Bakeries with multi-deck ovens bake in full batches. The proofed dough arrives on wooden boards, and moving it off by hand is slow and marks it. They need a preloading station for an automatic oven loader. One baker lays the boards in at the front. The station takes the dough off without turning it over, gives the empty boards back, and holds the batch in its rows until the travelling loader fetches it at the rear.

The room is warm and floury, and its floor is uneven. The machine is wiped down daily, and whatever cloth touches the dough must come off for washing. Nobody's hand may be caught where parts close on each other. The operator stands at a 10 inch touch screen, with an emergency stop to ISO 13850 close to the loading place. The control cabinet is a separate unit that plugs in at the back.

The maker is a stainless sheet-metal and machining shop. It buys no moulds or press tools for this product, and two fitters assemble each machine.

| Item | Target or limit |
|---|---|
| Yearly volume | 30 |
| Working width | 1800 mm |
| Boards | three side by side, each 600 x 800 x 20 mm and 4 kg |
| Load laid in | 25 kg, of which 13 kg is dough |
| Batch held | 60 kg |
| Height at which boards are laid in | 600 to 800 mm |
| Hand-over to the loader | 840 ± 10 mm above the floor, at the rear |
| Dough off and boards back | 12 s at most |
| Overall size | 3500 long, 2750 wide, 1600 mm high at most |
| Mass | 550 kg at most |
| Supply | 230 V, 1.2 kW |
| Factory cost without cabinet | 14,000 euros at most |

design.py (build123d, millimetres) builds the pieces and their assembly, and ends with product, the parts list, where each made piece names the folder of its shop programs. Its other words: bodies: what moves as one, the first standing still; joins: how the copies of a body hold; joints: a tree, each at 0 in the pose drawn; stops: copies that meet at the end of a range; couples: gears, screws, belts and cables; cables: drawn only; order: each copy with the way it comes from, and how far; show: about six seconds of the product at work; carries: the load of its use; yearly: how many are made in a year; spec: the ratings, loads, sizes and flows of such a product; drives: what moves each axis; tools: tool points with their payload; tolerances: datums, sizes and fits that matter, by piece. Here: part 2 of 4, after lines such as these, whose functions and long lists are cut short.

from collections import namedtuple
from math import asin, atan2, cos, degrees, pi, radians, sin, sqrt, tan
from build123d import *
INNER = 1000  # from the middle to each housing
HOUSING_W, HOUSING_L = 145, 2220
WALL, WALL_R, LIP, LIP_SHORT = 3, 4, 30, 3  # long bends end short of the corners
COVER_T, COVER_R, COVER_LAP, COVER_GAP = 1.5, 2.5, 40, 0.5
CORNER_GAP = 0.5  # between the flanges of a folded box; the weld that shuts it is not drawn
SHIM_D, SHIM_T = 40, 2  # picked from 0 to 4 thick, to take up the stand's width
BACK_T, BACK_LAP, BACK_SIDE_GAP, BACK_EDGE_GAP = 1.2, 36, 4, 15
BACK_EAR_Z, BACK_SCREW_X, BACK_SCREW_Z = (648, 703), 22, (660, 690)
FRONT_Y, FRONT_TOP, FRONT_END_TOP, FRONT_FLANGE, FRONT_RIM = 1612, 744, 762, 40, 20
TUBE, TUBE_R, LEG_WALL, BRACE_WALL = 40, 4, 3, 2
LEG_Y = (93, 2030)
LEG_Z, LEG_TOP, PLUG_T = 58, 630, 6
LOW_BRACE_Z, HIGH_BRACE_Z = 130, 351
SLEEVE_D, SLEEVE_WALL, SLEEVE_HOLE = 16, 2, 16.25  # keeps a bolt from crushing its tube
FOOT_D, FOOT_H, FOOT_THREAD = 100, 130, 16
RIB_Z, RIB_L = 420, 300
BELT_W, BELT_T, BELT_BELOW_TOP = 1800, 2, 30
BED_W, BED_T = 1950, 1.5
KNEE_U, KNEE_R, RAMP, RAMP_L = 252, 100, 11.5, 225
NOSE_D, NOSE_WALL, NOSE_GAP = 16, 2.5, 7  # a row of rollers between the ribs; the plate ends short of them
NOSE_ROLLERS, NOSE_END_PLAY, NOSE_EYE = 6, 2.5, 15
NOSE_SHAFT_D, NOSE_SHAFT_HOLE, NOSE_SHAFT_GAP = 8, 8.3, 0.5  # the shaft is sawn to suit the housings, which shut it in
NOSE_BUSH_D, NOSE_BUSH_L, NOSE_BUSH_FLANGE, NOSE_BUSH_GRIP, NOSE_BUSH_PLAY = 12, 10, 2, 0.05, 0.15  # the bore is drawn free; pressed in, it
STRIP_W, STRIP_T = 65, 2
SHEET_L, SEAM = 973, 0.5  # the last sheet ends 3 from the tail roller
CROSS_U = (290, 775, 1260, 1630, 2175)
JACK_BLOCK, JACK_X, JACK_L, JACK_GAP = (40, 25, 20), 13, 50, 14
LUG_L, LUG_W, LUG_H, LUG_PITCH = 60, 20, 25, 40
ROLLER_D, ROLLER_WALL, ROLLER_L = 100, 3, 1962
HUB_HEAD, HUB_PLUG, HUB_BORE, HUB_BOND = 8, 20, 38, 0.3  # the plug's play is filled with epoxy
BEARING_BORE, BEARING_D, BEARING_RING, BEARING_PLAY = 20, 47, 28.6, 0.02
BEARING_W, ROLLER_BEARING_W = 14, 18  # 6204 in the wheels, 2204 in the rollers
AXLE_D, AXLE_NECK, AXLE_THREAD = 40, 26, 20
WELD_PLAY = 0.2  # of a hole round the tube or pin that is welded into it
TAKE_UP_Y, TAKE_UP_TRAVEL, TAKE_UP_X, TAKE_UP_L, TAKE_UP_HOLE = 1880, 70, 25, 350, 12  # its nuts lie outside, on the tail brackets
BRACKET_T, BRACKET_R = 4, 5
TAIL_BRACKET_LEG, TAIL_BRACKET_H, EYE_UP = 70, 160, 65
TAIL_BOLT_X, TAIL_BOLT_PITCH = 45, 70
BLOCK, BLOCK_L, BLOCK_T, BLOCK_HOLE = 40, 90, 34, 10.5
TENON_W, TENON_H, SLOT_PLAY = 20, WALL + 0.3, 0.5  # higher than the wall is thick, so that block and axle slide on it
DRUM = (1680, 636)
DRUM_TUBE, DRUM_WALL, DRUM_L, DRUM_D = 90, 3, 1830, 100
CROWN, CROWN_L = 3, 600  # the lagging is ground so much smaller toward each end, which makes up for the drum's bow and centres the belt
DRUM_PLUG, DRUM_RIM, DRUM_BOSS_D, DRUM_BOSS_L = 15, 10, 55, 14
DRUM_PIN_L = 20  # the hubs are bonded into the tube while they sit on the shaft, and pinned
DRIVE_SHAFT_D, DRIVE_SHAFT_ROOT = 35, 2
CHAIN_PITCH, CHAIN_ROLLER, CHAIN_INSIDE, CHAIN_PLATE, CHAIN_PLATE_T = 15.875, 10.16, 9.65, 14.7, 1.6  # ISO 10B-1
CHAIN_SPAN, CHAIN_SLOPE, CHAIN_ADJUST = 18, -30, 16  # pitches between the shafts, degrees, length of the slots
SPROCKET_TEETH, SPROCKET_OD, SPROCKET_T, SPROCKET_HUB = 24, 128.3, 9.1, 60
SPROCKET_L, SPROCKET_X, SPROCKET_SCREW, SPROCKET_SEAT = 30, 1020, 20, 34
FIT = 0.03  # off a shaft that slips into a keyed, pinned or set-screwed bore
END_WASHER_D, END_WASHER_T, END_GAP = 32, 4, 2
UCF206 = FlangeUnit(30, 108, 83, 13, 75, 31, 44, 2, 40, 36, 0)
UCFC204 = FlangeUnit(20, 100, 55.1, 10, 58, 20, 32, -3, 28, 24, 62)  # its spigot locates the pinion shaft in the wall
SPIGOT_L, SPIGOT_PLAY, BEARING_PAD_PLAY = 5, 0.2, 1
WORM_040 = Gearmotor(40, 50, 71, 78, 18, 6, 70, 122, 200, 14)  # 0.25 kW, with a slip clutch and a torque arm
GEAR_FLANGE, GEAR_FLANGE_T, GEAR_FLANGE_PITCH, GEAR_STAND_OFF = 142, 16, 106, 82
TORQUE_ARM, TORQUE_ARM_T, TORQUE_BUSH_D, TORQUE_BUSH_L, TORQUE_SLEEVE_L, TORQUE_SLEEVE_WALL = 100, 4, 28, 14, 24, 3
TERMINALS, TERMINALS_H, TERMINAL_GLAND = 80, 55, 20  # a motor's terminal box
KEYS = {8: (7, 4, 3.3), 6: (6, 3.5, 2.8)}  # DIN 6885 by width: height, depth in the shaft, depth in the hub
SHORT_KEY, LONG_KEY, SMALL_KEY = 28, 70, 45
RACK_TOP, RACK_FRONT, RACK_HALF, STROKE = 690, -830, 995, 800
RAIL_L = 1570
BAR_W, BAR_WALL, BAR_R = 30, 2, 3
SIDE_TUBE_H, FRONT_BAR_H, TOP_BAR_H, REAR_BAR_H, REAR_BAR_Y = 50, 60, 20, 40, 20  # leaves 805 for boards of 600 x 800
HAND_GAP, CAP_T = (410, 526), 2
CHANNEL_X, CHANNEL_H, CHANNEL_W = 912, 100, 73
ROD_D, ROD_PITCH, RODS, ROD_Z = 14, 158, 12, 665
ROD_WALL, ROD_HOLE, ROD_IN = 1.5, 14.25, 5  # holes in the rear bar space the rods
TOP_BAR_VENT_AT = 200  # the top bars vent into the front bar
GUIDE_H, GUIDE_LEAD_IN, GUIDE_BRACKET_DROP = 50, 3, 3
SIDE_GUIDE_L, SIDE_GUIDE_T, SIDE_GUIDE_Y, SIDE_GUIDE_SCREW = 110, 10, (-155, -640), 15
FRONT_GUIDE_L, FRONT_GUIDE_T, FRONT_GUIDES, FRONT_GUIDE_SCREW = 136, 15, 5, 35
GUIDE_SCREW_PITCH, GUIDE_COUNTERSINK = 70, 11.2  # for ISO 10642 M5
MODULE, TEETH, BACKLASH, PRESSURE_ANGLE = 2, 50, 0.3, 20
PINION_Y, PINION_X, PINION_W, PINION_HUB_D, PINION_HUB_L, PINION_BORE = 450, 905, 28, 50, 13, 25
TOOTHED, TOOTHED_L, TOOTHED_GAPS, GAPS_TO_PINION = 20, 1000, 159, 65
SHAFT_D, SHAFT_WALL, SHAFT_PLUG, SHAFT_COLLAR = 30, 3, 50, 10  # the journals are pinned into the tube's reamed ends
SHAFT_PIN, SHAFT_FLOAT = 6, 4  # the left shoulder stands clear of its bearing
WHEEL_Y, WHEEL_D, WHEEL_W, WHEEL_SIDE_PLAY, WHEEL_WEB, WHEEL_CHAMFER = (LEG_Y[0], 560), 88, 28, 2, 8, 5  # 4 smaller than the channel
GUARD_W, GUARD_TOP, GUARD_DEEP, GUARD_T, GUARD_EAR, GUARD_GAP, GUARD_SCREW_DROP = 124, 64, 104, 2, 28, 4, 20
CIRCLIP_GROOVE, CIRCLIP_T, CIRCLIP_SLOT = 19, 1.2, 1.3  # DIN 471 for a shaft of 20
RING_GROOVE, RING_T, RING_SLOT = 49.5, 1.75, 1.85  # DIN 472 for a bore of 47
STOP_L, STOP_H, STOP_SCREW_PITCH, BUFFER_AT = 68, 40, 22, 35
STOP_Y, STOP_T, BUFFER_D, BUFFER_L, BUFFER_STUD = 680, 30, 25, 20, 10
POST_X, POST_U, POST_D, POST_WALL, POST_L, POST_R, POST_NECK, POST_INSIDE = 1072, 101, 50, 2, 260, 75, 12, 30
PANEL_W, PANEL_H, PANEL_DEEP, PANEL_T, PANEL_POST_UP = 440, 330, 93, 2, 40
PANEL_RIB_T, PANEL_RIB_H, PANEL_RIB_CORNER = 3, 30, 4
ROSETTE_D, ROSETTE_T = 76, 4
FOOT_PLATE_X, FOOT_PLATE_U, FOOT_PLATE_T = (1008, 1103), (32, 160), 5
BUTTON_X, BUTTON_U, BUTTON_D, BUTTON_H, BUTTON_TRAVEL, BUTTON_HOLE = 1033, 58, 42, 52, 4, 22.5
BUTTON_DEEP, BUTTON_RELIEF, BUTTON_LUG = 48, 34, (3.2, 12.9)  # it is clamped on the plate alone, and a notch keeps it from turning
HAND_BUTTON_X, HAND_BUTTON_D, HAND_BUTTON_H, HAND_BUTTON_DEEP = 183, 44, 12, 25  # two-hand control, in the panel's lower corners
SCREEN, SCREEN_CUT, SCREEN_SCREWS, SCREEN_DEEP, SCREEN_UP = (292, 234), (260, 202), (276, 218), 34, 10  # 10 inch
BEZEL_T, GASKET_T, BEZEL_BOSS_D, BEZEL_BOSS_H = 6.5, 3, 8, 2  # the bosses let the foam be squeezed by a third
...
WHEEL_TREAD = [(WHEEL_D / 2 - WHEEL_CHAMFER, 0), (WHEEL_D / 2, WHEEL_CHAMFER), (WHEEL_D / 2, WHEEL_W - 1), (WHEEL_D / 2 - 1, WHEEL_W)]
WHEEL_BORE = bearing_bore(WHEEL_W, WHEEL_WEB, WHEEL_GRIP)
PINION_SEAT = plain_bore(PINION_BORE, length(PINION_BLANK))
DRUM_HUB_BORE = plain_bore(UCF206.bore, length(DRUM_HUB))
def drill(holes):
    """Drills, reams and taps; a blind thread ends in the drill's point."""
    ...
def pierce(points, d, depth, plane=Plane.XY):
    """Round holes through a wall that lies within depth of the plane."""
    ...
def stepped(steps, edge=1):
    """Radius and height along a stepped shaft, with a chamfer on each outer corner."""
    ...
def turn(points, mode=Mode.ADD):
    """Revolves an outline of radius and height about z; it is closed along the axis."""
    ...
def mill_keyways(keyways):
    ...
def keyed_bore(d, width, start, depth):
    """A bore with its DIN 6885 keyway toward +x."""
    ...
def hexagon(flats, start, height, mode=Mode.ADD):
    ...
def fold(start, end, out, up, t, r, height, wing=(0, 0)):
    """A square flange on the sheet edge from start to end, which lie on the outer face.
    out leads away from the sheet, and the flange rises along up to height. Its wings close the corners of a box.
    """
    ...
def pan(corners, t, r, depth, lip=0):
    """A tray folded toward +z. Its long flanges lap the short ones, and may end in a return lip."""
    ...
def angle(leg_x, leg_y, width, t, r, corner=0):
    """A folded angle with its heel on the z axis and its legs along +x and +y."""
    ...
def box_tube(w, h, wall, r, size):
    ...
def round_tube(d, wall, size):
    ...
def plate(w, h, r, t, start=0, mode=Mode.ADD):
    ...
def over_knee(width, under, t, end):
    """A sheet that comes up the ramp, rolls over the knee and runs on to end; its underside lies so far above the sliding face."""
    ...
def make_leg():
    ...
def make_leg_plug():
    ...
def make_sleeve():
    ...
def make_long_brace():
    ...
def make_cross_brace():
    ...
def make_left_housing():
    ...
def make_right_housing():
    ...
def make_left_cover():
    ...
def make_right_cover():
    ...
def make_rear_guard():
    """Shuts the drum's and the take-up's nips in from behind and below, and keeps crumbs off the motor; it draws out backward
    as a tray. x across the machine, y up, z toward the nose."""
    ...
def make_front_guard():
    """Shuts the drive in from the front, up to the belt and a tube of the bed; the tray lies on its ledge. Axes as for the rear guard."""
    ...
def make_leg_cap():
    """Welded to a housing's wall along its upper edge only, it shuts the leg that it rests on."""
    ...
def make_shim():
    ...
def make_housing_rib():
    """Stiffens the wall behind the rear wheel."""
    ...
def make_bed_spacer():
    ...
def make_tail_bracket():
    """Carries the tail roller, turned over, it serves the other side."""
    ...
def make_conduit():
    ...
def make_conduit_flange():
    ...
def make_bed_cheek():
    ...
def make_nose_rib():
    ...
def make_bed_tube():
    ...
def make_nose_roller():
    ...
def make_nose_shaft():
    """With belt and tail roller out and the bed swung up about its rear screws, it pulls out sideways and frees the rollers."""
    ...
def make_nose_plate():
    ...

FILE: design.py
def make_bed_sheet():
    with BuildPart() as sheet:
        Box(BED_W, SHEET_L - SEAM, BED_T, align=BASE)
    return sheet.part


def make_edge_strip():
    """Lies flush with the belt, 10 from its edge."""
    with BuildPart() as strip:
        over_knee(STRIP_W, 0, STRIP_T, BED_END - SEAM / 2)
    return strip.part


def make_jack_block():
    """Lies under a front bed screw's head, on the tip of the jack screw."""
    with BuildPart() as block:
        Box(*JACK_BLOCK, align=BASE)
        drill(JACK_BLOCK_HOLES)
    return block.part


def make_jack_lug():
    with BuildPart() as lug:
        Box(LUG_L, LUG_W, LUG_H, align=BASE)
        drill(LUG_HOLES)
    return lug.part


# ======== Rollers and belt drive


def make_roller_tube():
    with BuildPart() as tube:
        round_tube(ROLLER_D, ROLLER_WALL, ROLLER_L)
    return tube.part


def make_roller_hub():
    with BuildPart() as hub:
        turn(stepped(ROLLER_HUB))
        turn(HUB_SEAT, Mode.SUBTRACT)
    return hub.part


def make_stub_axle():
    with BuildPart() as axle:
        turn(stepped(STUB_AXLE))
        drill([AXLE_HOLE])
    return axle.part


def make_take_up_block():
    """Its tenon runs in the wall's slot, with the roller's axle screwed to it; the take-up screw draws it toward the tail.
    Unequal settings steer the belt, with all covers on."""
    with BuildPart() as block:
        with Locations((-BLOCK / 2, 0, TENON_H)):
            Box(BLOCK_L, BLOCK, BLOCK_T - TENON_H, align=(Align.MIN, Align.CENTER, Align.MIN))
        Box(BLOCK, TENON_W, TENON_H, align=BASE)
        drill(BLOCK_HOLES)
    return block.part


def make_guide_pillar():
    with BuildPart() as pillar:
        turn(stepped(GUIDE_PILLAR, 0.5))
        drill(GUIDE_PILLAR_HOLES)
    return pillar.part


def make_drum_tube():
    with BuildPart() as tube:
        round_tube(DRUM_TUBE, DRUM_WALL, DRUM_TUBE_L)
        drill(DRUM_TUBE_HOLES)
    return tube.part


def make_drum_hub():
    """Keyed to a shaft that runs right through the drum; one set screw bears on the shaft, one on the key."""
    with BuildPart() as hub:
        turn(stepped(DRUM_HUB))
        turn(DRUM_HUB_BORE, Mode.SUBTRACT)
        keyed_bore(UCF206.bore, 8, 0, length(DRUM_HUB))
        drill(DRUM_HUB_HOLES + DRUM_PIN_HOLES)
    return hub.part


def make_drive_shaft():
    with BuildPart() as shaft:
        turn(stepped(DRIVE_SHAFT))
        shoulder = shaft.edges().filter_by(GeomType.CIRCLE).filter_by_position(Axis.Z, DRIVE_SHAFT[0][1], DRIVE_SHAFT[0][1])
        fillet(shoulder.sort_by(SortBy.RADIUS)[0], DRIVE_SHAFT_ROOT)
        mill_keyways(DRIVE_SHAFT_KEYWAYS)
        drill([DRIVE_SHAFT_HOLE])
    return shaft.part


def make_end_washer():
    with BuildPart() as washer:
        Cylinder(END_WASHER_D / 2, END_WASHER_T, align=BASE)
        pierce([(0, 0)], CLEAR[8], END_WASHER_T)
    return washer.part


# ======== Rack


def make_rail():
    """A channel that opens toward +x, with its web on x = 0."""
    with BuildPart() as rail:
        with BuildSketch() as section:
            with Locations((CHANNEL_W, 0)):
                RectangleRounded(2 * CHANNEL_W, CHANNEL_H, BRACKET_R + BRACKET_T)
                RectangleRounded(2 * (CHANNEL_W - BRACKET_T), CHANNEL_H - 2 * BRACKET_T, BRACKET_R, mode=Mode.SUBTRACT)
            Rectangle(2 * CHANNEL_W, CHANNEL_H, mode=Mode.INTERSECT)
        extrude(amount=RAIL_L)
        fillet(rail.edges().filter_by(Axis.Y).group_by(Axis.X)[-1], 10)
        pierce([(z - RAIL_Z, y - RACK_FRONT) for y, z in STOP_SCREWS], CLEAR[6], BRACKET_T + 1, Plane.YZ)
    return rail.part


def make_side_tube():
    with BuildPart() as tube:
        box_tube(BAR_W, SIDE_TUBE_H, BAR_WALL, BAR_R, RAIL_L)
        drill(SIDE_TUBE_VENT)
    return tube.part


def make_front_bar():
    with BuildPart() as bar:
        box_tube(BAR_W, FRONT_BAR_H, BAR_WALL, BAR_R, FRONT_BAR_L)
        drill(FRONT_BAR_HOLES)
    return bar.part


def make_middle_top_bar():
    with BuildPart() as bar:
        box_tube(BAR_W, TOP_BAR_H, BAR_WALL, BAR_R, MIDDLE_BAR_L)
        drill(vent(TOP_BAR_H, TOP_BAR_VENT_AT))
    return bar.part


def make_outer_top_bar():
    with BuildPart() as bar:
        box_tube(BAR_W, TOP_BAR_H, BAR_WALL, BAR_R, OUTER_BAR_L)
        drill(vent(TOP_BAR_H, TOP_BAR_VENT_AT))
    return bar.part


def make_rear_bar():
    with BuildPart() as bar:
        box_tube(BAR_W, REAR_BAR_H, BAR_WALL, BAR_R, 2 * TUBE_X)
        drill(REAR_BAR_HOLES)
    return bar.part


def make_rod():
    with BuildPart() as rod:
        round_tube(ROD_D, ROD_WALL, REAR_BAR_Y + ROD_IN - RACK_FRONT - BAR_W)
    return rod.part


def make_bar_cap():
    with BuildPart() as cap:
        plate(BAR_W, TOP_BAR_H, BAR_R, CAP_T)
    return cap.part


def make_front_bar_cap():
    with BuildPart() as cap:
        plate(BAR_W, FRONT_BAR_H, BAR_R, CAP_T)
    return cap.part


def make_rail_cap():
    with BuildPart() as cap:
        plate(RACK_HALF - CHANNEL_X, SIDE_TUBE_H, BAR_R, CAP_T)
    return cap.part


def make_guide_bracket():
    with BuildPart() as bracket:
        angle(TUBE_X - CHANNEL_X - SIDE_GUIDE_T, SIDE_TUBE_H - GUIDE_BRACKET_DROP, SIDE_GUIDE_L, WALL, WALL_R)
        drill(GUIDE_BRACKET_HOLES)
    return bracket.part


def guide(size, t, screw):
    """A pad that leads the boards in, or fences the belt's edge; its top edge is y = 0."""
    with BuildPart() as pad:
        Box(size, GUIDE_H, t, align=(Align.CENTER, Align.MAX, Align.MIN))
        chamfer(pad.edges().filter_by(Axis.X).group_by(Axis.Z)[-1].sort_by(Axis.Y)[-1], GUIDE_LEAD_IN)
        with Locations(*[(k * GUIDE_SCREW_PITCH / 2, -screw, t) for k in SIDES]):
            CounterSinkHole(CLEAR[5] / 2, GUIDE_COUNTERSINK / 2, counter_sink_angle=90)
    return pad.part


def make_side_guide():
    return guide(SIDE_GUIDE_L, SIDE_GUIDE_T, SIDE_GUIDE_SCREW)


def make_front_guide():
    return guide(FRONT_GUIDE_L, FRONT_GUIDE_T, FRONT_GUIDE_SCREW)


def make_stop_block():
    """Carries a buffer on the housing, or strikes it from the rail's tail, where the end switches see its end face."""
    with BuildPart() as block:
        Box(STOP_T, STOP_H, STOP_L, align=BASE)
        drill(STOP_HOLES)
    return block.part


def make_wheel():
    with BuildPart() as wheel:
        turn(WHEEL_TREAD)
        turn(WHEEL_BORE, Mode.SUBTRACT)
        with Locations((0, 0, WHEEL_WEB + BEARING_W)):
            Cylinder(RING_GROOVE / 2, RING_SLOT, align=BASE, mode=Mode.SUBTRACT)
    return wheel.part


def bearing_stud(steps, seat):
    with BuildPart() as stud:
        turn(stepped(steps))
        with BuildSketch(Plane.XY.offset(seat + BEARING_W)):
            Circle(BEARING_BORE)
            Circle(CIRCLIP_GROOVE / 2, mode=Mode.SUBTRACT)
        extrude(amount=CIRCLIP_SLOT, mode=Mode.SUBTRACT)
        drill([STUD_HOLE])
    return stud.part


def make_wheel_stud():
    return bearing_stud(WHEEL_STUD, WHEEL_SEAT)


def make_carrier_stud():
    return bearing_stud(CARRIER_STUD, CARRIER_SEAT)


# ======== Rack drive


def make_toothed_rack():
    """Its pitch line is the x axis, and its teeth point toward +z."""
    slope = tan(radians(PRESSURE_ANGLE))
    half = pi * MODULE / 4
    with BuildPart() as rack:
        with Locations((0, 0, MODULE - TOOTHED)):
            Box(TOOTHED_L, TOOTHED, TOOTHED, align=BASE)
        with BuildSketch(Plane.XZ):
            with GridLocations(pi * MODULE, 0, TOOTHED_GAPS, 1):
                root, tip = half - 1.25 * MODULE * slope, half + MODULE * slope
                Polygon((-root, -1.25 * MODULE), (root, -1.25 * MODULE), (tip, MODULE), (-tip, MODULE), align=None)
        extrude(amount=TOOTHED, both=True, mode=Mode.SUBTRACT)
    return rack.part


def tooth_gap():
    """The gap beside the tooth on +x, between two involutes."""
    involute = lambda r: tan(t := atan2(sqrt(r * r - base * base), base)) - t
    base, root, tip = PINION_R * cos(radians(PRESSURE_ANGLE)), PINION_R - 1.25 * MODULE, PINION_R + 1.1 * MODULE
    radii = [root + (tip - root) * k / 4 for k in range(5)]
    halves = [(pi * MODULE / 2 + BACKLASH) / (2 * PINION_R) + involute(r) - involute(PINION_R) for r in radii]
    flanks = [[(r * cos(pi / TEETH + k * a), r * sin(pi / TEETH + k * a)) for r, a in zip(radii, halves)] for k in SIDES]
    with BuildSketch() as gap:
        with BuildLine():
            for flank in flanks:
                Spline(*flank)
            for end in (0, -1):
                Line(flanks[0][end], flanks[1][end])
        make_face()
    return gap.sketch


def make_pinion():
    gap = tooth_gap()
    with BuildPart() as pinion:
        turn(stepped(PINION_BLANK, 0.5))
        turn(PINION_SEAT, Mode.SUBTRACT)
        with BuildSketch(Plane.XY.offset(PINION_HUB_L)):
            with PolarLocations(0, TEETH):
                add(gap)
        extrude(amount=PINION_W, mode=Mode.SUBTRACT)
        keyed_bore(PINION_BORE, 8, 0, length(PINION_BLANK))
        drill(PINION_HOLES)
    return pinion.part


def make_pinion_guard():
    """A pocket round the pinion, which the rail closes from above; x along the machine, y up, z toward the wall."""
    bend = COVER_R + GUARD_T
    edge, rim = GUARD_W / 2 - bend, GUARD_DEEP - bend
    with BuildPart() as guard:
        with Locations((0, -edge, 0)):
            Box(2 * edge, edge + GUARD_TOP, GUARD_T, align=(Align.CENTER, Align.MIN, Align.MIN))
        fold(Vector(-edge, -edge), Vector(edge, -edge), -Y, Z, GUARD_T, COVER_R, rim, [COVER_R - CORNER_GAP] * 2)
        for k in SIDES:
            fold(Vector(k * edge, -edge), Vector(k * edge, GUARD_TOP), X * k, Z, GUARD_T, COVER_R, rim, (bend, 0))
            ear = Vector(k * (GUARD_W / 2 - GUARD_T), 0, rim)
            fold(ear - Y * GUARD_W / 2, ear + Y * GUARD_TOP, Z, X * k, GUARD_T, COVER_R, GUARD_T + GUARD_EAR)
        with BuildSketch() as shaft_slot:
            with Locations((0, GUARD_TOP)):
                SlotCenterToCenter(2 * GUARD_TOP, SHAFT_D + 2 * GUARD_GAP, 90)
        extrude(shaft_slot.sketch, GUARD_T, mode=Mode.SUBTRACT)
        with Locations((0, PINION_R - MODULE - GUARD_GAP, TOOTHED_X - INNER + GUARD_DEEP)):
            Box(GUARD_W, GUARD_TOP, TOOTHED + 2 * GUARD_GAP, align=(Align.CENTER, Align.MIN, Align.CENTER), mode=Mode.SUBTRACT)
        pierce([(k * GUARD_SCREW_PITCH / 2, -GUARD_SCREW_DROP) for k in SIDES], CLEAR[6], GUARD_T + 1, Plane.XY.offset(GUARD_DEEP))
    return guard.part


def make_shaft_tube():
    with BuildPart() as tube:
        round_tube(SHAFT_D, SHAFT_WALL, SHAFT_L)
        drill(SHAFT_TUBE_HOLES)
    return tube.part


def make_shaft_drive_journal():
    with BuildPart() as journal:
        turn(stepped(SHAFT_DRIVE_JOURNAL, 0.5))
        mill_keyways(SHAFT_DRIVE_KEYWAYS)
        drill([SHAFT_JOURNAL_HOLE, *SHAFT_PIN_HOLE])
    return journal.part


def make_shaft_idle_journal():
    with BuildPart() as journal:
        turn(stepped(SHAFT_IDLE_JOURNAL))
        mill_keyways(SHAFT_IDLE_KEYWAYS)
        drill(SHAFT_PIN_HOLE)
    return journal.part


def make_bearing_pad():
    """Makes the wall as thick as a shaft bearing's spigot is long, and bears its nuts."""
    with BuildPart() as pad:
        round_tube(UCFC204.side, (UCFC204.side - UCFC204.spigot - BEARING_PAD_PLAY) / 2, SPIGOT_L - WALL)
        pierce(square((0, 0), UCFC204.pitch), CLEAR[10], SPIGOT_L)
    return pad.part


def make_torque_sleeve():
    """Stands between the wall and the rubber bush in the rack gearbox's torque arm."""
    with BuildPart() as sleeve:
        round_tube(SLEEVE_D, TORQUE_SLEEVE_WALL, TORQUE_SLEEVE_L)
    return sleeve.part


def make_encoder_pillar():
    with BuildPart() as pillar:
        turn(stepped(PILLAR, 0.5))
        drill(PILLAR_HOLES)
    return pillar.part

# ======== Operator's panel and terminal board


def make_post():
    with BuildPart() as post:
        with BuildLine():
            upright = Line((0, 0, 0), (0, 0, POST_L))
            TangentArc(upright @ 1, ELBOW_END.position, tangent=Z)
            Line(ELBOW_END.position, on(ELBOW_END, 0, 0, POST_NECK + POST_INSIDE))
        with BuildSketch():
            Circle(POST_D / 2)
            Circle(POST_D / 2 - POST_WALL, mode=Mode.SUBTRACT)
        sweep()
    return post.part


def make_post_plate():
    with BuildPart() as foot:
        with BuildSketch():
            with Locations((sum(FOOT_PLATE_X) / 2 - POST_X, sum(FOOT_PLATE_U) / 2 - POST_U)):
                RectangleRounded(FOOT_PLATE_X[1] - FOOT_PLATE_X[0], FOOT_PLATE_U[1] - FOOT_PLATE_U[0], 5)
            Circle((POST_D + WELD_PLAY) / 2, mode=Mode.SUBTRACT)
            with Locations((BUTTON_X - POST_X, BUTTON_U - POST_U)):
                Circle(BUTTON_HOLE / 2, mode=Mode.SUBTRACT)
                Rectangle(*BUTTON_LUG, align=(Align.CENTER, Align.MIN), mode=Mode.SUBTRACT)
        extrude(amount=FOOT_PLATE_T)
        drill(FOOT_PLATE_HOLES)
    return foot.part


def make_rosette():
    with BuildPart() as ring:
        Cylinder(ROSETTE_D / 2, ROSETTE_T, align=BASE)
        pierce([(0, 0)], POST_D + WELD_PLAY, ROSETTE_T)
    return ring.part


def make_panel_case():
    with BuildPart() as case:
        pan([(i * PANEL_W / 2, k * PANEL_H / 2) for i, k in ((-1, -1), (1, -1), (1, 1), (-1, 1))], PANEL_T, COVER_R, PANEL_DEEP)
        pierce([(0, PANEL_POST_UP - PANEL_H / 2)], POST_D + WELD_PLAY, PANEL_T + 1)
    return case.part


def make_panel_rib():
    """Leads a push on the screen from the case's back into the post."""
    with BuildPart() as rib:
        with BuildSketch() as outline:
            Rectangle(PANEL_H - 2 * (PANEL_T + CORNER_GAP), PANEL_RIB_H, align=(Align.CENTER, Align.MIN))
            chamfer(outline.vertices().group_by(Axis.Y)[0], PANEL_RIB_CORNER)
        extrude(amount=PANEL_RIB_T)
    return rib.part


def make_panel_front():
    with BuildPart() as front:
        with BuildSketch():
            RectangleRounded(PANEL_W, PANEL_H, 1)
            with Locations((0, SCREEN_UP)):
                RectangleRounded(*SCREEN_CUT, 2, mode=Mode.SUBTRACT)
        extrude(amount=PANEL_T)
        pierce(square((0, SCREEN_UP), *SCREEN_SCREWS), RIVET_NUT[4][0], PANEL_T)
        pierce(HAND_BUTTONS, BUTTON_HOLE, PANEL_T)
    return front.part


def make_screen_gasket():
    with BuildPart() as gasket:
        plate(*SCREEN, 6, GASKET_T)
        plate(*SCREEN_CUT, 2, GASKET_T, mode=Mode.SUBTRACT)
        pierce(square((0, 0), *SCREEN_SCREWS), BEZEL_BOSS_D + 0.5, GASKET_T)
    return gasket.part


def make_terminal_board():
    with BuildPart() as board:
        plate(*BOARD, BOARD_R, BOARD_T)
        pierce(BOARD_SCREWS, 3.2, BOARD_T)
    return board.part


# ======== Bought units


BELT_PATH = [(on_bed(*NOSE), NOSE_D / 2), (on_bed(KNEE_U, -KNEE_R), KNEE_R), (TAIL, ROLLER_D / 2), (DRUM, DRUM_D / 2), (TAKE_UP, -ROLLER_D / 2 - BELT_T)]


def belt_face(grow):
    """What a clockwise loop round the belt's wheels encloses; a negative radius bends it backward."""
    wheels = [(Vector(*centre), r + grow) for centre, r in BELT_PATH]
    runs = []
    for (a, ra), (b, rb) in zip(wheels, wheels[1:] + wheels[:1]):
        heading = (b - a).normalized().rotate(Axis.Z, degrees(asin((rb - ra) / (b - a).length)))
        runs.append((a + Z.cross(heading) * ra, b + Z.cross(heading) * rb, heading))
    with BuildSketch() as face:
        with BuildLine():
            for (start, end, heading), following in zip(runs, runs[1:] + runs[:1]):
                Line(start, end)
                TangentArc(end, following[0], tangent=heading)
        make_face()
    return face.sketch


def make_belt():
    with BuildPart() as belt:
        extrude(belt_face(BELT_T), BELT_W, dir=Z)
        extrude(belt_face(0), BELT_W, dir=Z, mode=Mode.SUBTRACT)
    return belt.part


def make_drum_lagging():
    r, end = DRUM_D / 2, (DRUM_D - CROWN) / 2
    with BuildPart() as lagging:
        turn([(end, 0), (r, CROWN_L), (r, DRUM_L - CROWN_L), (end, DRUM_L)])
        pierce([(0, 0)], DRUM_TUBE + 0.1, DRUM_L)
    return lagging.part


def make_drum_shaft():
    """Stock shafting, with a DIN 6885 keyway all along."""
    size = DRUM_SHAFT_X[1] - DRUM_SHAFT_X[0]
    with BuildPart() as shaft:
        turn(stepped([(UCF206.bore - FIT, size)]))
        with Locations((UCF206.bore / 2 - KEYS[8][1], 0, 0)):
            Box(8, 8, size, align=(Align.MIN, Align.CENTER, Align.MIN), mode=Mode.SUBTRACT)
    return shaft.part


def make_nose_bush():
    r = (NOSE_BUSH_D + NOSE_BUSH_GRIP) / 2
    with BuildPart() as bush:
        turn([(NOSE_EYE / 2, -NOSE_BUSH_FLANGE), (NOSE_EYE / 2, 0), (r, 0), (r, NOSE_BUSH_L - 0.5), (r - 0.5, NOSE_BUSH_L)])
        pierce([(0, 0)], NOSE_SHAFT_D + NOSE_BUSH_PLAY, NOSE_BUSH_L)
    return bush.part


def make_spring_pin(size):
    with BuildPart() as pin:
        turn(stepped([(SHAFT_PIN + 0.04, size)], 0.6))
        pierce([(0, 0)], 0.6 * SHAFT_PIN, size)
    return pin.part


def make_foot():
    with BuildPart() as foot:
        turn([(FOOT_D / 2, 0), (FOOT_D / 2, 5), (FOOT_D / 2 - 5, 10), (16, 19), (12, 24), (FOOT_THREAD / 2, 24), (FOOT_THREAD / 2, FOOT_H)])
        hexagon(19, 24, 10)
    return foot.part


def make_bearing_inner(width):
    with BuildPart() as ring:
        Cylinder(BEARING_RING / 2, width, align=BASE)
        turn(plain_bore(BEARING_BORE, width, 1), Mode.SUBTRACT)
    return ring.part


def make_bearing_outer(width):
    seal, rim = BEARING_RING / 2 + BEARING_PLAY, HUB_BORE / 2
    with BuildPart() as ring:
        turn(stepped([(BEARING_D, width)]))
        turn([(rim, 0), (rim, 0.3), (seal, 0.3), (seal, width - 0.3), (rim, width - 0.3), (rim, width)], Mode.SUBTRACT)
    return ring.part


def make_circlip():
    with BuildPart() as clip:
        with BuildSketch():
            with Locations((-0.6, 0)):
                Circle(11.5)
            with Locations((11.2, 0)):
                RectangleRounded(4.5, 10, 2)
            Circle(CIRCLIP_GROOVE / 2, mode=Mode.SUBTRACT)
            Rectangle(30, 2, align=(Align.MIN, Align.CENTER), mode=Mode.SUBTRACT)
        extrude(amount=CIRCLIP_T)
    return clip.part


def make_bore_ring():
    with BuildPart() as ring:
        with BuildSketch():
            Circle(RING_GROOVE / 2)
            with Locations((1, 0)):
                Circle(RING_GROOVE / 2 - 3.4, mode=Mode.SUBTRACT)
            with Locations((21, 0)):
                RectangleRounded(5.6, 16, 2.5)
            Rectangle(30, 5, align=(Align.MIN, Align.CENTER), mode=Mode.SUBTRACT)
            Circle(RING_GROOVE / 2, mode=Mode.INTERSECT)
        extrude(amount=RING_T)
    return ring.part


def make_flange_housing(unit):
    with BuildPart() as flange:
        if unit.spigot:
            turn([(unit.spigot / 2 - 1, -SPIGOT_L), (unit.spigot / 2, 1 - SPIGOT_L), (unit.spigot / 2, 0), (unit.side / 2, 0), (unit.side / 2, unit.foot)])
        else:
            plate(unit.side, unit.side, 12, unit.foot)
        turn(stepped([(unit.boss, unit.height)], 3))
        pierce([(0, 0)], unit.ring + 0.2, unit.height)
        pierce(square((0, 0), unit.pitch), 12, unit.foot + 1)
    return flange.part


def make_flange_insert(unit):
    with BuildPart() as ring:
        with Locations((0, 0, unit.start)):
            Cylinder(unit.ring / 2, unit.reach - unit.start, align=BASE)
        pierce([(0, 0)], unit.bore, unit.reach)
        drill([tapped((-unit.ring / 2, 0, unit.screw), X, 6, unit.ring / 2)])
    return ring.part


def make_sprocket():
    seat = CHAIN_ROLLER / 2 + 0.1
    with BuildPart() as sprocket:
        with BuildSketch():
            Circle(SPROCKET_OD / 2)
            with PolarLocations(SPROCKET_R, SPROCKET_TEETH):
                Circle(seat, mode=Mode.SUBTRACT)
                Polygon((-seat / 2, -seat * cos(pi / 6)), (4, -seat - 2.6), (4, seat + 2.6), (-seat / 2, seat * cos(pi / 6)), align=None, mode=Mode.SUBTRACT)
        extrude(amount=SPROCKET_T)
        Cylinder(SPROCKET_HUB / 2, SPROCKET_L, align=BASE)
        keyed_bore(UCF206.bore, 8, 0, SPROCKET_L)
        drill([tapped((-SPROCKET_HUB / 2, 0, SPROCKET_SCREW), X, 6, SPROCKET_HUB)])
    return sprocket.part


def make_chain():
    """From the drum's sprocket on the origin to the gearbox's on +x."""
    half = [Vector(k * CHAIN_PITCH, -SPROCKET_R) for k in range(CHAIN_SPAN)]
    half += [Vector(CHAIN_L, 0) + Vector(0, -SPROCKET_R).rotate(Axis.Z, k * 360 / SPROCKET_TEETH) for k in range(SPROCKET_TEETH // 2)]
    pins = half + [Vector(CHAIN_L, 0) - p for p in half]
    links = [Location((a + b) / 2, (0, 0, degrees(atan2((b - a).Y, (b - a).X)))) for a, b in zip(pins, pins[1:] + pins[:1])]
    with BuildPart() as chain:
        with BuildSketch():
            with Locations(*pins):
                Circle(CHAIN_ROLLER / 2)
        extrude(amount=CHAIN_INSIDE / 2, both=True)
        for layer in (0, 1):
            planes = [Plane.XY.offset(k * (CHAIN_INSIDE + (2 * layer + 1) * CHAIN_PLATE_T) / 2) for k in SIDES]
            with BuildSketch(*planes):
                with Locations(*links[layer::2]):
                    SlotCenterToCenter(CHAIN_PITCH, CHAIN_PLATE - layer)
            extrude(amount=CHAIN_PLATE_T / 2, both=True)
    return chain.part


def terminal_box(unit, worm, toward):
    """The middle of a motor's terminal box, which stands toward the given direction."""
    return Vector(unit.neck + 60, worm * unit.offset, 0) + toward * (unit.motor_d / 2 + 15)


def make_gearmotor(unit, worm, toward, entry):
    """A worm box with its torque arm or its tapped flange toward +z; the motor points along +x, on the side worm of the output, and its gland along entry."""
    axis = at((0, worm * unit.offset, 0), X, Y)
    r, cowl = unit.motor_d / 2, unit.motor_l * 0.3
    with BuildPart() as drive:
        with BuildSketch():
            with Locations((0, worm * (unit.offset - 0.4 * unit.half) / 2)):
                RectangleRounded(2 * unit.half, 1.6 * unit.half + unit.offset, 14)
        extrude(amount=unit.width / 2, both=True)
        if unit.clutch:
            with BuildSketch(Plane.XY.offset(unit.width / 2)):
                Circle(unit.half - 7)
                SlotCenterPoint((0, TORQUE_ARM / 2), (0, TORQUE_ARM), TORQUE_BUSH_D + 10)
            extrude(amount=TORQUE_ARM_T)
            with Locations((0, TORQUE_ARM, RACK_GEARBOX_X - OUTSIDE - TORQUE_SLEEVE_L - TORQUE_BUSH_L / 2)):
                Cylinder(TORQUE_BUSH_D / 2, TORQUE_BUSH_L)
            pierce([(0, TORQUE_ARM)], CLEAR[8], unit.width)
        else:
            Cylinder(GEAR_FLANGE_PITCH / 2, GEAR_STAND_OFF, align=BASE)
            plate(GEAR_FLANGE, GEAR_FLANGE, 12, GEAR_FLANGE_T, GEAR_STAND_OFF - GEAR_FLANGE_T)
            drill(GEAR_FLANGE_HOLES)
        with Locations(axis * Pos(0, 0, unit.half)):
            Cone(unit.half / 2, r - 14, unit.neck - unit.half, align=BASE)
        with BuildSketch(Plane(axis).offset(unit.neck)):
            Circle(r - 12)
            with PolarLocations(r - 10, 24):
                Rectangle(14, 3)
        extrude(amount=unit.motor_l - cowl)
        with Locations(axis * Pos(0, 0, unit.neck + unit.motor_l - cowl)):
            Cylinder(r, cowl - 10, align=BASE)
            with Locations((0, 0, cowl - 10)):
                Cone(r, r - 10, 10, align=BASE)
        with Locations(at(terminal_box(unit, worm, toward) - toward * 5, toward)):
            Box(TERMINALS, TERMINALS, TERMINALS_H)
        with Locations(at(terminal_box(unit, worm, toward), entry)):
            Cylinder(10, TERMINALS / 2 + TERMINAL_GLAND, align=BASE)
        pierce([(0, 0)], unit.bore + 15.2, unit.hub)
    return drive.part


def make_hollow_shaft(unit):
    """A slip clutch has its spring pack and its setting nut on the outer end."""
    with BuildPart() as shaft:
        Cylinder((unit.bore + 15) / 2, unit.hub)
        if unit.clutch:
            with Locations((0, 0, unit.hub / 2)):
                Cylinder(28, unit.clutch, align=BASE)
            hexagon(46, unit.hub / 2 + unit.clutch, unit.clutch)
            with Locations((0, 0, unit.hub / 2 + unit.clutch)):
                Cylinder(END_WASHER_D / 2 + 1, unit.clutch, align=BASE, mode=Mode.SUBTRACT)
        else:
            turn([(unit.bore / 2, unit.hub / 2 - DRIVE_SHAFT_ROOT), (unit.bore / 2 + DRIVE_SHAFT_ROOT, unit.hub / 2)], Mode.SUBTRACT)
        keyed_bore(unit.bore, unit.key, -unit.hub / 2, unit.hub + unit.clutch)
    return shaft.part


def make_key(width, size):
    with BuildPart() as key:
        with BuildSketch():
            SlotOverall(size, width)
        extrude(amount=KEYS[width][0])
    return key.part


def make_buffer():
    with BuildPart() as buffer:
        turn([(3, -BUFFER_STUD), (3, 0), (BUFFER_D / 2, 0), (BUFFER_D / 2, BUFFER_L - 2), (BUFFER_D / 2 - 2, BUFFER_L)])
    return buffer.part


def make_encoder(size):
    """With a spring arm toward +x and the cable's outlet toward -x."""
    with BuildPart() as encoder:
        turn(stepped([(size.d, ENCODER_L)], 2))
        with BuildSketch():
            SlotCenterPoint((ENCODER_ARM / 2, 0), (ENCODER_ARM, 0), 24)
        extrude(amount=ENCODER_ARM_T)
        with Locations(at((0, 0, ENCODER_L / 2), -X)):
            Cylinder(7, size.d / 2 + 12, align=BASE)
        pierce([(0, 0)], size.hub + 0.2, 28)
        pierce([(ENCODER_ARM, 0)], CLEAR[6], 2)
    return encoder.part


def make_encoder_hub(size):
    ring, r = size.ring / 2, size.hub / 2
    with BuildPart() as hub:
        turn([(ring, 0), (ring, ENCODER_RING - 0.5), (r, ENCODER_RING - 0.5), (r, ENCODER_RING + 27.5)])
        pierce([(0, 0)], size.bore, ENCODER_RING + 26)
        drill([tapped((-ring, 0, ENCODER_RING / 2), X, 4, ring)])
    return hub.part


def make_sensor(d, size):
    with BuildPart() as sensor:
        turn([(d / 2 - 1, 0), (d / 2 - 1, 3), (d / 2, 3), (d / 2, size - 8), (d / 2 - 1.5, size - 8), (d / 2 - 1.5, size)])
    return sensor.part


def make_screen():
    with BuildPart() as screen:
        plate(*SCREEN, 6, BEZEL_T)
        plate(SCREEN_CUT[0] - 2, SCREEN_CUT[1] - 2, 3, -SCREEN_DEEP)
        plate(222, 132, 1, -1, BEZEL_T, Mode.SUBTRACT)
        with Locations(*square((0, 0), *SCREEN_SCREWS)):
            Cylinder(BEZEL_BOSS_D / 2, BEZEL_BOSS_H, align=(Align.CENTER, Align.CENTER, Align.MAX))
        pierce(square((0, 0), *SCREEN_SCREWS), CLEAR[4], BEZEL_T)
    return screen.part


def make_stop_button():
    """Contacts, barrel and collar, with the room in which the plunger's rim travels."""
    with BuildPart() as barrel:
        turn([(10, -BUTTON_DEEP), (10, -22), (11, -22), (11, 0), (15, 0), (15, 16), (13, 18)])
        Box(BUTTON_LUG[0] - 0.4, BUTTON_LUG[1] - 0.4, 2, align=(Align.CENTER, Align.MIN, Align.MAX))
        turn([(8.1, 2 - BUTTON_TRAVEL), (8.1, 5), (7.1, 5), (7.1, 18)], Mode.SUBTRACT)
    return barrel.part


def make_stop_mushroom():
    r = BUTTON_D / 2
    with BuildPart() as head:
        turn([(8, 2), (8, 5), (7, 5), (7, 24), (13, 24), (r, 34), (r, BUTTON_H)])
        fillet(head.edges().sort_by(Axis.Z)[-1], 10)
    return head.part


def make_hand_button():
    r = HAND_BUTTON_D / 2
    with BuildPart() as button:
        turn([(9, -HAND_BUTTON_DEEP), (9, -20), (11, -20), (11, 0), (r, 0), (r, HAND_BUTTON_H - 3), (r - 3, HAND_BUTTON_H), (r - 6, HAND_BUTTON_H), (r - 9, HAND_BUTTON_H - 3)])
    return button.part


def box_gland(plug):
    """Where a plug's cable passes the junction box's wall."""
    (a, b), _, (i, k), _ = PLUGS[plug]
    return at((i * BOX[0] / 2 if i else a, k * BOX[1] / 2 if k else b, BOX_GLAND_UP), (i, k, 0), Z)


def make_junction_box():
    with BuildPart() as box:
        plate(BOX[0], BOX[1], 8, BOX[2])
        plate(BOX[0] - 2 * BOX_WALL, BOX[1] - 2 * BOX_WALL, 5, BOX[2], BOX_WALL, Mode.SUBTRACT)
        with Locations(*square((0, 0), *BOX_LID_SCREWS)):
            Cylinder(7.5, BOX[2], align=BASE)
        with Locations(*BOARD_SCREWS):
            Cylinder(3.5, BOARD_UP, align=BASE)
        pierce(square((0, 0), *BOX_SCREWS), CLEAR[4], BOX_WALL)
        drill([tapped((*p, BOX[2]), -Z, 4, 14) for p in square((0, 0), *BOX_LID_SCREWS)])
        drill([tapped((*p, BOARD_UP), -Z, 3, 9) for p in BOARD_SCREWS])
        for plug, (_, _, _, thread) in PLUGS.items():
            pierce([(0, 0)], CLEAR[thread], BOX_WALL + 1, Plane(box_gland(plug)))
    return box.part


def make_junction_lid():
    with BuildPart() as lid:
        plate(BOX[0], BOX[1], 8, BOX_LID)
        pierce(square((0, 0), *BOX_LID_SCREWS), CLEAR[4], BOX_LID)
    return lid.part


def make_socket(rows):
    """A bulkhead housing with its insert; one rib keys the plug."""
    with BuildPart() as socket:
        plate(*SOCKET, 4, 4)
        plate(SOCKET[0], 72, 4, 29)
        plate(SOCKET_CUT[0] - 2, SOCKET_CUT[1] - 2, 2, -SOCKET_BACK)
        plate(*SOCKET_CUT, 2, -14, 29, Mode.SUBTRACT)
        with Locations((SOCKET_CUT[0] / 2, 15, 15)):
            Box(4, 4, 14, align=BASE)
        with Locations((0, 0, 15)), GridLocations(24 / rows, 7, rows, 3 + rows):
            Cylinder(1, 10, align=BASE)
        pierce(square((0, 0), *SOCKET_SCREWS), CLEAR[4], 4)
    return socket.part


def make_gland(d):
    flats, cap, height, bore = GLAND[d]
    with BuildPart() as gland:
        turn([(d / 2, -8), (d / 2, 5.5), (cap / 2, 5.5), (cap / 2, height - 6), (d / 2, height)])
        hexagon(flats, 0, 3.5)
        pierce([(0, 0)], bore, height)
    return gland.part


def make_tube_bush(bore):
    r = (bore + BUSH_SQUEEZE) / 2
    with BuildPart() as bush:
        turn([(r - 1, -BUSH_L), (r, 1 - BUSH_L), (r, 0), (bore / 2 + 1.5, 0), (bore / 2 + 1.5, BUSH_HEAD)])
        pierce([(0, 0)], bore - 2 * BUSH_WALL, BUSH_L)
    return bush.part


def make_ring_terminal():
    with BuildPart() as terminal:
        with BuildSketch():
            Circle(6)
            Rectangle(22, 6, align=(Align.MIN, Align.CENTER))
            Circle(3.2, mode=Mode.SUBTRACT)
        extrude(amount=1)
    return terminal.part


# ======== Fasteners: the origin lies on the face that bears on the work


def shank(d, size):
    return [(d / 2 - 0.1 * d, -size), (d / 2, 0.1 * d - size)]


def make_cap_screw(d, size):
    head, key = CAP_HEAD[d]
    with BuildPart() as screw:
        turn([*shank(d, size), (d / 2, 0), (head / 2, 0), (head / 2, 0.9 * d), (head / 2 - 0.1 * d, d)])
        hexagon(key, d, -0.55 * d, Mode.SUBTRACT)
    return screw.part


def make_button_screw(d, size):
    head, height, key = BUTTON_HEAD[d]
    with BuildPart() as screw:
        turn([*shank(d, size), (d / 2, 0), (head / 2, 0), (head / 2, 0.15 * height), (0.42 * head, 0.55 * height), (0.65 * key, height)])
        hexagon(key, height, -0.6 * height, Mode.SUBTRACT)
    return screw.part


def make_countersunk_screw(size):
    with BuildPart() as screw:
        turn([*shank(5, size), (2.5, 2.5 - GUIDE_COUNTERSINK / 2), (GUIDE_COUNTERSINK / 2, 0)])
        hexagon(3, 0, -2, Mode.SUBTRACT)
    return screw.part


def make_hex_bolt(d, size):
    with BuildPart() as bolt:
        turn([*shank(d, size), (d / 2, 0)])
        hexagon(NUT[d][0], 0, 0.64 * d)
    return bolt.part


def make_set_screw(d, size):
    with BuildPart() as screw:
        turn([*shank(d, size), (d / 2, 0)])
        hexagon(d / 2, 0, -d / 2, Mode.SUBTRACT)
    return screw.part


def make_threaded_rod(d, size):
    with BuildPart() as rod:
        turn([*shank(d, size), (d / 2, -0.1 * d), (d / 2 - 0.1 * d, 0)])
    return rod.part


def make_nut(d, flats, height, insert=0):
    with BuildPart() as nut:
        hexagon(flats, 0, height)
        if insert:
            Cylinder(0.46 * flats, height + insert, align=BASE)
        pierce([(0, 0)], d, height + insert)
    return nut.part


def make_rivet_nut(d, closed_end=0):
    """As set, with its thin head pulled flush."""  # the bulge behind the sheet is left out
    hole, size = RIVET_NUT[d]
    with BuildPart() as nut:
        turn([(hole / 2 - 0.4, -size - closed_end), (hole / 2, 0.4 - size - closed_end), (hole / 2, 0)])
        pierce([(0, 0)], d, size + closed_end / 2)
    return nut.part


def make_washer(d):
    bore, outside, t = WASHER[d]
    with BuildPart() as washer:
        Cylinder(outside / 2, t, align=BASE)
        pierce([(0, 0)], bore, t)
    return washer.part


# ======== Places; the left side's copies come first


def both(x, points, way=1, x_dir=None):
    return [across(side, x, p, way, x_dir) for side in SIDES for p in points]


def facing(point, x_dir, y_dir):
    return at(point, x_dir.cross(y_dir), x_dir)


def side_view(x, yz=(0, 0)):
    """A place whose x runs along the machine and whose y points up."""
    return facing((x, *yz), Y, Z)


def lengthwise(x, y, z):
    """The place of a tube that runs toward the tail."""
    return facing((x, y, z), -X, Z)


def key_seat(shaft, keyway):
    return shaft * at((keyway.d / 2 - KEYS[keyway.width][1], 0, keyway.z), X, Z)


def set_screw_seat(hub, z, bore, size):
    return hub * at((FIT / 2 - bore / 2 - size, 0, z), -X)


def key_screw_seat(hub, z, size):
    return hub * at((UCF206.bore / 2 - KEYS[8][1] + KEYS[8][0] + size, 0, z), X)


def rear_face(side, x, z, behind=0, way=1):
    return at((side * (INNER + x), HOUSING_L + behind, z), Y * way)


LEGS = [(side * LEG_X, y) for side in SIDES for y in LEG_Y]
ROLLER_ENDS = [(side, yz) for yz in IDLERS.values() for side in SIDES]
SIDE_GUIDES = [facing((side * (CHANNEL_X + SIDE_GUIDE_T), y, RACK_TOP), Y * -side, Z) for side in SIDES for y in SIDE_GUIDE_Y]
FRONT_GUIDES_AT = [facing((x, RACK_FRONT + BAR_W, RACK_TOP), -X, Z) for x in FRONT_GUIDE_X]
BELT_GUIDES = [facing(BELT_GUIDE + X * side * BELT_GUIDE_X, DOWN_RUN * side, DOWN_RUN.cross(X)) for side in SIDES]
SIDE_GUIDE_HOLES = [place * Pos(k * GUIDE_SCREW_PITCH / 2, -SIDE_GUIDE_SCREW) for place in SIDE_GUIDES for k in SIDES]
FRONT_GUIDE_HOLES = [place * Pos(k * GUIDE_SCREW_PITCH / 2, -FRONT_GUIDE_SCREW) for place in FRONT_GUIDES_AT for k in SIDES]
BELT_GUIDE_HOLES = [place * Pos(k * GUIDE_SCREW_PITCH / 2, -SIDE_GUIDE_SCREW) for place in BELT_GUIDES for k in SIDES]
BUFFER_BLOCKS = [across(side, INNER, (y + way * STOP_T / 2, RAIL_Z), -1, Y * -way) for side in SIDES for y, way in zip(BUFFER_Y, SIDES)]
BELT_GEARBOX = facing((BELT_GEARBOX_X, *GEAR_SHAFT), -Y, -Z)
RACK_GEARBOX = facing((RACK_GEARBOX_X, *PINION), -Y, Z)
DRIVE_SHAFT_AT, DRUM_AT = across(1, DRIVE_SHAFT_X, GEAR_SHAFT), across(1, 0, DRUM)
DRUM_HUBS_AT, DRUM_BEARINGS_AT, SHAFT_BEARINGS_AT = both(DRUM_HUB_X, [DRUM]), both(INNER, [DRUM], -1), both(OUTSIDE, [PINION])
NOSE_ROLLERS_AT = [BED * side_view(x - NOSE_ROLLER_L / 2, NOSE) for x in NOSE_ROLLER_X]
DRUM_KEYWAYS = [Keyway(x, UCF206.bore, 8, SHORT_KEY) for x in (-DRUM_KEY_X, DRUM_KEY_X, SPROCKET_KEY_X)]
ENCODERS = [(DRUM_ENCODER, DRUM), (RACK_ENCODER, PINION)]
TAKE_UP_END = TAKE_UP_Y + BLOCK_L - BLOCK / 2 - AXLE_THREAD + TAKE_UP_L
SHAFT_JOURNALS_AT = both(SHAFT_JOURNAL_X, [PINION])
SPROCKETS_AT = [across(1, SPROCKET_X, yz) for yz in (DRUM, GEAR_SHAFT)]
END_WASHERS_AT = [across(1, DRIVE_SHAFT_X - END_GAP, GEAR_SHAFT, -1), across(1, RACK_GEARBOX_X + WORM_040.hub / 2 + WORM_040.clutch, PINION)]
POST_MOUTH = PANEL * Pos(0, PANEL_POST_UP - PANEL_H / 2, POST_INSIDE)
SMALL_GLANDS = [plug for plug in PLUGS if PLUGS[plug][3] == 12]
EYE = (TAIL[0], TAIL[1] + EYE_UP)

if __name__ == "__main__":
    leg, leg_plug, long_brace, cross_brace, foot = make_leg(), make_leg_plug(), make_long_brace(), make_cross_brace(), make_foot()
    rib, spacer, tail_bracket, leg_cap, shim = make_housing_rib(), make_bed_spacer(), make_tail_bracket(), make_leg_cap(), make_shim()
    cheek, nose_rib, bed_tube, bed_sheet, strip = make_bed_cheek(), make_nose_rib(), make_bed_tube(), make_bed_sheet(), make_edge_strip()
    nose_roller, nose_bush, jack_block, lug, guide_pillar = make_nose_roller(), make_nose_bush(), make_jack_block(), make_jack_lug(), make_guide_pillar()
    roller_tube, hub, stub_axle, block = make_roller_tube(), make_roller_hub(), make_stub_axle(), make_take_up_block()
    inner_ring, outer_ring = ({w: make(w) for w in (BEARING_W, ROLLER_BEARING_W)} for make in (make_bearing_inner, make_bearing_outer))
    circlip, bore_ring, drum_hub, take_up_screw = make_circlip(), make_bore_ring(), make_drum_hub(), make_threaded_rod(10, TAKE_UP_L)
    drum_bearing, drum_insert, sprocket = make_flange_housing(UCF206), make_flange_insert(UCF206), make_sprocket()
    shaft_bearing, shaft_insert, shaft_pin, drum_pin = make_flange_housing(UCFC204), make_flange_insert(UCFC204), make_spring_pin(SHAFT_D), make_spring_pin(DRUM_PIN_L)
    rail, side_tube, top_bar, rod, bar_cap, rail_cap = make_rail(), make_side_tube(), make_outer_top_bar(), make_rod(), make_bar_cap(), make_rail_cap()
    guide_bracket, side_guide, front_guide, stop_block = make_guide_bracket(), make_side_guide(), make_front_guide(), make_stop_block()
    wheel, stud, carrier_stud, buffer = make_wheel(), make_wheel_stud(), make_carrier_stud(), make_buffer()
    toothed_rack, pinion, front_bar_cap, bearing_pad = make_toothed_rack(), make_pinion(), make_front_bar_cap(), make_bearing_pad()
    pillar, end_washer, hand_button, panel_nut = make_encoder_pillar(), make_end_washer(), make_hand_button(), make_nut(22, 27, 8)
    switch, eye, gland_12, gland_16, short_key = make_sensor(18, SWITCH_L), make_sensor(12, EYE_L), make_gland(12), make_gland(16), make_key(8, SHORT_KEY)
    cap = {size: make_cap_screw(*size) for size in ((3, 8), (4, 10), (4, 12), (4, 16), (8, 20), (8, 40), (8, 55), (10, 20), (10, 60))}
    button = {size: make_button_screw(*size) for size in ((5, 8), (5, 10), (6, 10), (6, 12), (8, 16), (10, 30), (10, 60))}
    grub = {size: make_set_screw(*size) for size in ((4, 8), (6, 8), (6, 12))}
    sunk = {size: make_countersunk_screw(size) for size in (20, 25)}
    bolt = {size: make_hex_bolt(*size) for size in ((6, 20), (10, 20), (10, JACK_L))}
    washer = {d: make_washer(d) for d in (8, 10)}
    nut = {d: make_nut(d, *NUT[d]) for d in (6, 10)}
    lock_nut = {d: make_nut(d, *NUT[d], 0.3 * d) for d in (8, 10)}
    thin_nut = {d: make_nut(d, *THIN_NUT[d]) for d in (12, 16)}
    sensor_nut = {12: make_nut(12, 17, SENSOR_NUT_H), 18: make_nut(18, 24, SENSOR_NUT_H)}
    rivet_nut, closed_rivet_nut = {d: make_rivet_nut(d) for d in RIVET_NUT}, {d: make_rivet_nut(d, CLOSED_END[d]) for d in RIVET_NUT}
    sleeve, weld_nut, guard, panel_rib = make_sleeve(), make_nut(FOOT_THREAD, *WELD_NUT), make_pinion_guard(), make_panel_rib()
    conduit_bush = make_tube_bush(CONDUIT_D - 2 * CONDUIT_WALL)

    assembly = Compound(children=[
        *[Pos(*p, LEG_Z + PLUG_T) * leg for p in LEGS],  # Leg
        *[Pos(*p, LEG_Z) * leg_plug for p in LEGS],  # Leg plug
        *[Pos(*p, LEG_Z + PLUG_T) * weld_nut for p in LEGS],  # Weld nut
        *[across(side, OUTSIDE, (y, z)) * sleeve for side in SIDES for y in LEG_Y for z in LEG_SLEEVE_Z],  # Sleeve
        *[lengthwise(side * LEG_X, LEG_Y[0] + TUBE / 2, LOW_BRACE_Z) * long_brace for side in SIDES],  # Long brace
        *[side_view(-OUTSIDE, (y, z)) * cross_brace for y in LEG_Y for z in (LOW_BRACE_Z, HIGH_BRACE_Z)],  # Cross brace
        *[Pos(*p) * foot for p in LEGS],  # Levelling foot
        *[at((*p, LEG_Z), -Z) * thin_nut[16] for p in LEGS],  # Foot nut
        *[place * button[10, 60] for place in both(INNER, LEG_BOLTS, -1)],  # Leg bolt
        *[place * lock_nut[10] for place in both(OUTSIDE + TUBE, LEG_BOLTS)],  # Leg nut

        side_view(-INNER) * make_left_housing(),  # Left housing-1
        side_view(INNER) * make_right_housing(),  # Right housing-1
        *[at((x, y, LEG_TOP), Z, X * x / LEG_X) * leg_cap for x, y in LEGS],  # Leg cap
        side_view(-INNER - HOUSING_W) * make_left_cover(),  # Left cover-1
        side_view(INNER + HOUSING_W) * make_right_cover(),  # Right cover-1
        *[place * button[5, 10] for place in both(INNER + HOUSING_W, COVER_SCREWS)],  # Cover screw
        *[place * rivet_nut[5] for place in both(INNER + HOUSING_DEEP, COVER_SCREWS)],  # Cover rivet nut
        at((0, HOUSING_L + BACK_T, 0), -Y) * make_rear_guard(),  # Rear guard-1
        *[rear_face(side, BACK_SCREW_X, z, BACK_T) * button[5, 10] for side in SIDES for z in BACK_SCREW_Z],  # Rear guard screw
        *[rear_face(side, BACK_SCREW_X, z) * rivet_nut[5] for side in SIDES for z in BACK_SCREW_Z],  # Rear guard rivet nut
        at((0, FRONT_Y, 0), -Y) * make_front_guard(),  # Front guard-1
        *[place * button[5, 10] for place in both(INNER - SHIM_T - BACK_T, FRONT_SCREWS, -1)],  # Front guard screw
        *[place * rivet_nut[5] for place in both(INNER, FRONT_SCREWS, -1)],  # Front guard rivet nut
        *[place * shim for place in both(INNER, BED_SCREWS, -1, -Z) + both(INNER, WHEEL_AT, -1, Y) + both(INNER, FRONT_SCREWS, -1, Y)],  # Shim
        *[Pos(side * LEG_X, WHEEL_Y[1], RIB_Z) * rib for side in SIDES],  # Housing rib
        *[place * sleeve for place in both(OUTSIDE, WHEEL_HOLES[1:])],  # Sleeve
        *[place * spacer for place in both(INNER - SHIM_T, BED_SCREWS, -1)],  # Bed spacer
        *[place * washer[8] for place in both(OUTSIDE, BED_SCREWS[1:])],  # Bed washer
        *[place * cap[8, 20] for place in both(OUTSIDE + WASHER[8][2], BED_SCREWS[1:])],  # Bed screw
        *[place * jack_block for place in both(OUTSIDE, BED_SCREWS[:1], 1, Y)],  # Jack block
        *[place * cap[8, 40] for place in both(OUTSIDE + JACK_BLOCK[2], BED_SCREWS[:1])],  # Front bed screw
        *[place * lug for place in both(OUTSIDE, [LUG], 1, Y)],  # Jack lug
        *[place * button[8, 16] for place in both(INNER, LUG_SCREWS, -1)],  # Lug screw
        *[at((side * (OUTSIDE + JACK_X), LUG[0], JACK_TIP - JACK_L), -Z, Y) * bolt[10, JACK_L] for side in SIDES],  # Jack screw
        *[at((side * (OUTSIDE + JACK_X), LUG[0], LUG[1] - LUG_W / 2), -Z, Y) * nut[10] for side in SIDES],  # Jack nut
        *[facing((side * INNER, HOUSING_L, TAIL[1]), X * side, Y) * tail_bracket for side in SIDES],  # Tail bracket
        *[rear_face(side, TAIL_BOLT_X, z, BRACKET_T) * cap[8, 20] for side in SIDES for z in TAIL_BOLT_Z],  # Tail bolt
        *[rear_face(side, TAIL_BOLT_X, z, -WALL, -1) * lock_nut[8] for side in SIDES for z in TAIL_BOLT_Z],  # Tail nut
        side_view(-OUTSIDE - CONDUIT_PROUD, CONDUIT) * make_conduit(),  # Conduit-1
        across(1, OUTSIDE, CONDUIT, 1, Y) * make_conduit_flange(),  # Conduit flange-1
        *[across(1, INNER, p, -1) * button[5, 8] for p in CONDUIT_SCREWS],  # Conduit screw
        *[place * conduit_bush for place in both(OUTSIDE + CONDUIT_PROUD, [CONDUIT])],  # Conduit bush

        *[BED * side_view(x) * cheek for x in (-BED_W / 2, CHEEK_X)],  # Bed cheek
        *[BED * side_view(-CHEEK_X, (u, -BED_T - TUBE / 2)) * bed_tube for u in CROSS_U],  # Bed tube
        *[BED * side_view(x) * nose_rib for x in NOSE_RIB_X],  # Nose rib
        BED * side_view(NOSE_SHAFT_GAP - INNER, NOSE) * make_nose_shaft(),  # Nose shaft-1
        *[place * nose_roller for place in NOSE_ROLLERS_AT],  # Nose roller
        *[place * end * nose_bush for place in NOSE_ROLLERS_AT for end in (Pos(), at((0, 0, NOSE_ROLLER_L), -Z))],  # Nose bush
        BED * make_nose_plate(),  # Nose plate-1
        *[BED * Pos(0, CROSS_U[0] + k * SHEET_L, -BED_T) * bed_sheet for k in (0.5, 1.5)],  # Bed sheet
        *[BED * Pos(side * (BED_W - STRIP_W) / 2, 0, 0) * strip for side in SIDES],  # Edge strip
        side_view(-BELT_W / 2) * make_belt(),  # Belt-1

        *[side_view(-ROLLER_L / 2, yz) * roller_tube for yz in IDLERS.values()],  # Roller tube
        *[across(side, ROLLER_L / 2 - HUB_PLUG, yz) * hub for side, yz in ROLLER_ENDS],  # Roller hub
        *[across(side, ROLLER_END, yz, -1) * outer_ring[ROLLER_BEARING_W] for side, yz in ROLLER_ENDS],  # Roller bearing outer
        *[across(side, ROLLER_END, yz, -1) * inner_ring[ROLLER_BEARING_W] for side, yz in ROLLER_ENDS],  # Roller bearing inner
        *[across(side, INNER, yz, -1) * stub_axle for side, yz in ROLLER_ENDS],  # Stub axle
        *[place * cap[10, 20] for place in both(INNER + BRACKET_T, [TAIL])],  # Axle screw
        *[place * block for place in both(INNER, [TAKE_UP], 1, Y)],  # Take-up block
        *[place * cap[10, 60] for place in both(INNER + BLOCK_T, [TAKE_UP])],  # Take-up axle screw
        *[at((side * (INNER + TAKE_UP_X), TAKE_UP_END, TAKE_UP[1]), Y) * take_up_screw for side in SIDES],  # Take-up screw
        *[at((side * (INNER + TAKE_UP_X), TAKE_UP_Y + BLOCK_L - BLOCK / 2, TAKE_UP[1]), Y) * nut[10] for side in SIDES],  # Take-up lock nut
        *[rear_face(side, TAKE_UP_X, TAKE_UP[1], BRACKET_T) * washer[10] for side in SIDES],  # Take-up washer
        *[rear_face(side, TAKE_UP_X, TAKE_UP[1], BRACKET_T + WASHER[10][2] + k * NUT[10][1]) * nut[10] for k in (0, 1) for side in SIDES],  # Take-up nut
        *[place * guide_pillar for place in both(INNER, BELT_GUIDE_SCREWS, -1)],  # Guide pillar
        *[place * button[5, 10] for place in both(OUTSIDE, BELT_GUIDE_SCREWS)],  # Guide pillar screw

        side_view(-DRUM_TUBE_L / 2, DRUM) * make_drum_tube(),  # Drum tube-1
        side_view(-DRUM_L / 2, DRUM) * make_drum_lagging(),  # Drum lagging-1
        *[place * drum_hub for place in DRUM_HUBS_AT],  # Drum hub
        *[place * at((0, k * (DRUM_TUBE / 2 - 0.2), DRUM_PLUG / 2), Y * -k) * drum_pin for place in DRUM_HUBS_AT for k in SIDES],  # Drum pin
        DRUM_AT * Pos(0, 0, DRUM_SHAFT_X[0]) * make_drum_shaft(),  # Drum shaft-1
        *[key_seat(DRUM_AT, keyway) * short_key for keyway in DRUM_KEYWAYS[:2]],  # Drum key
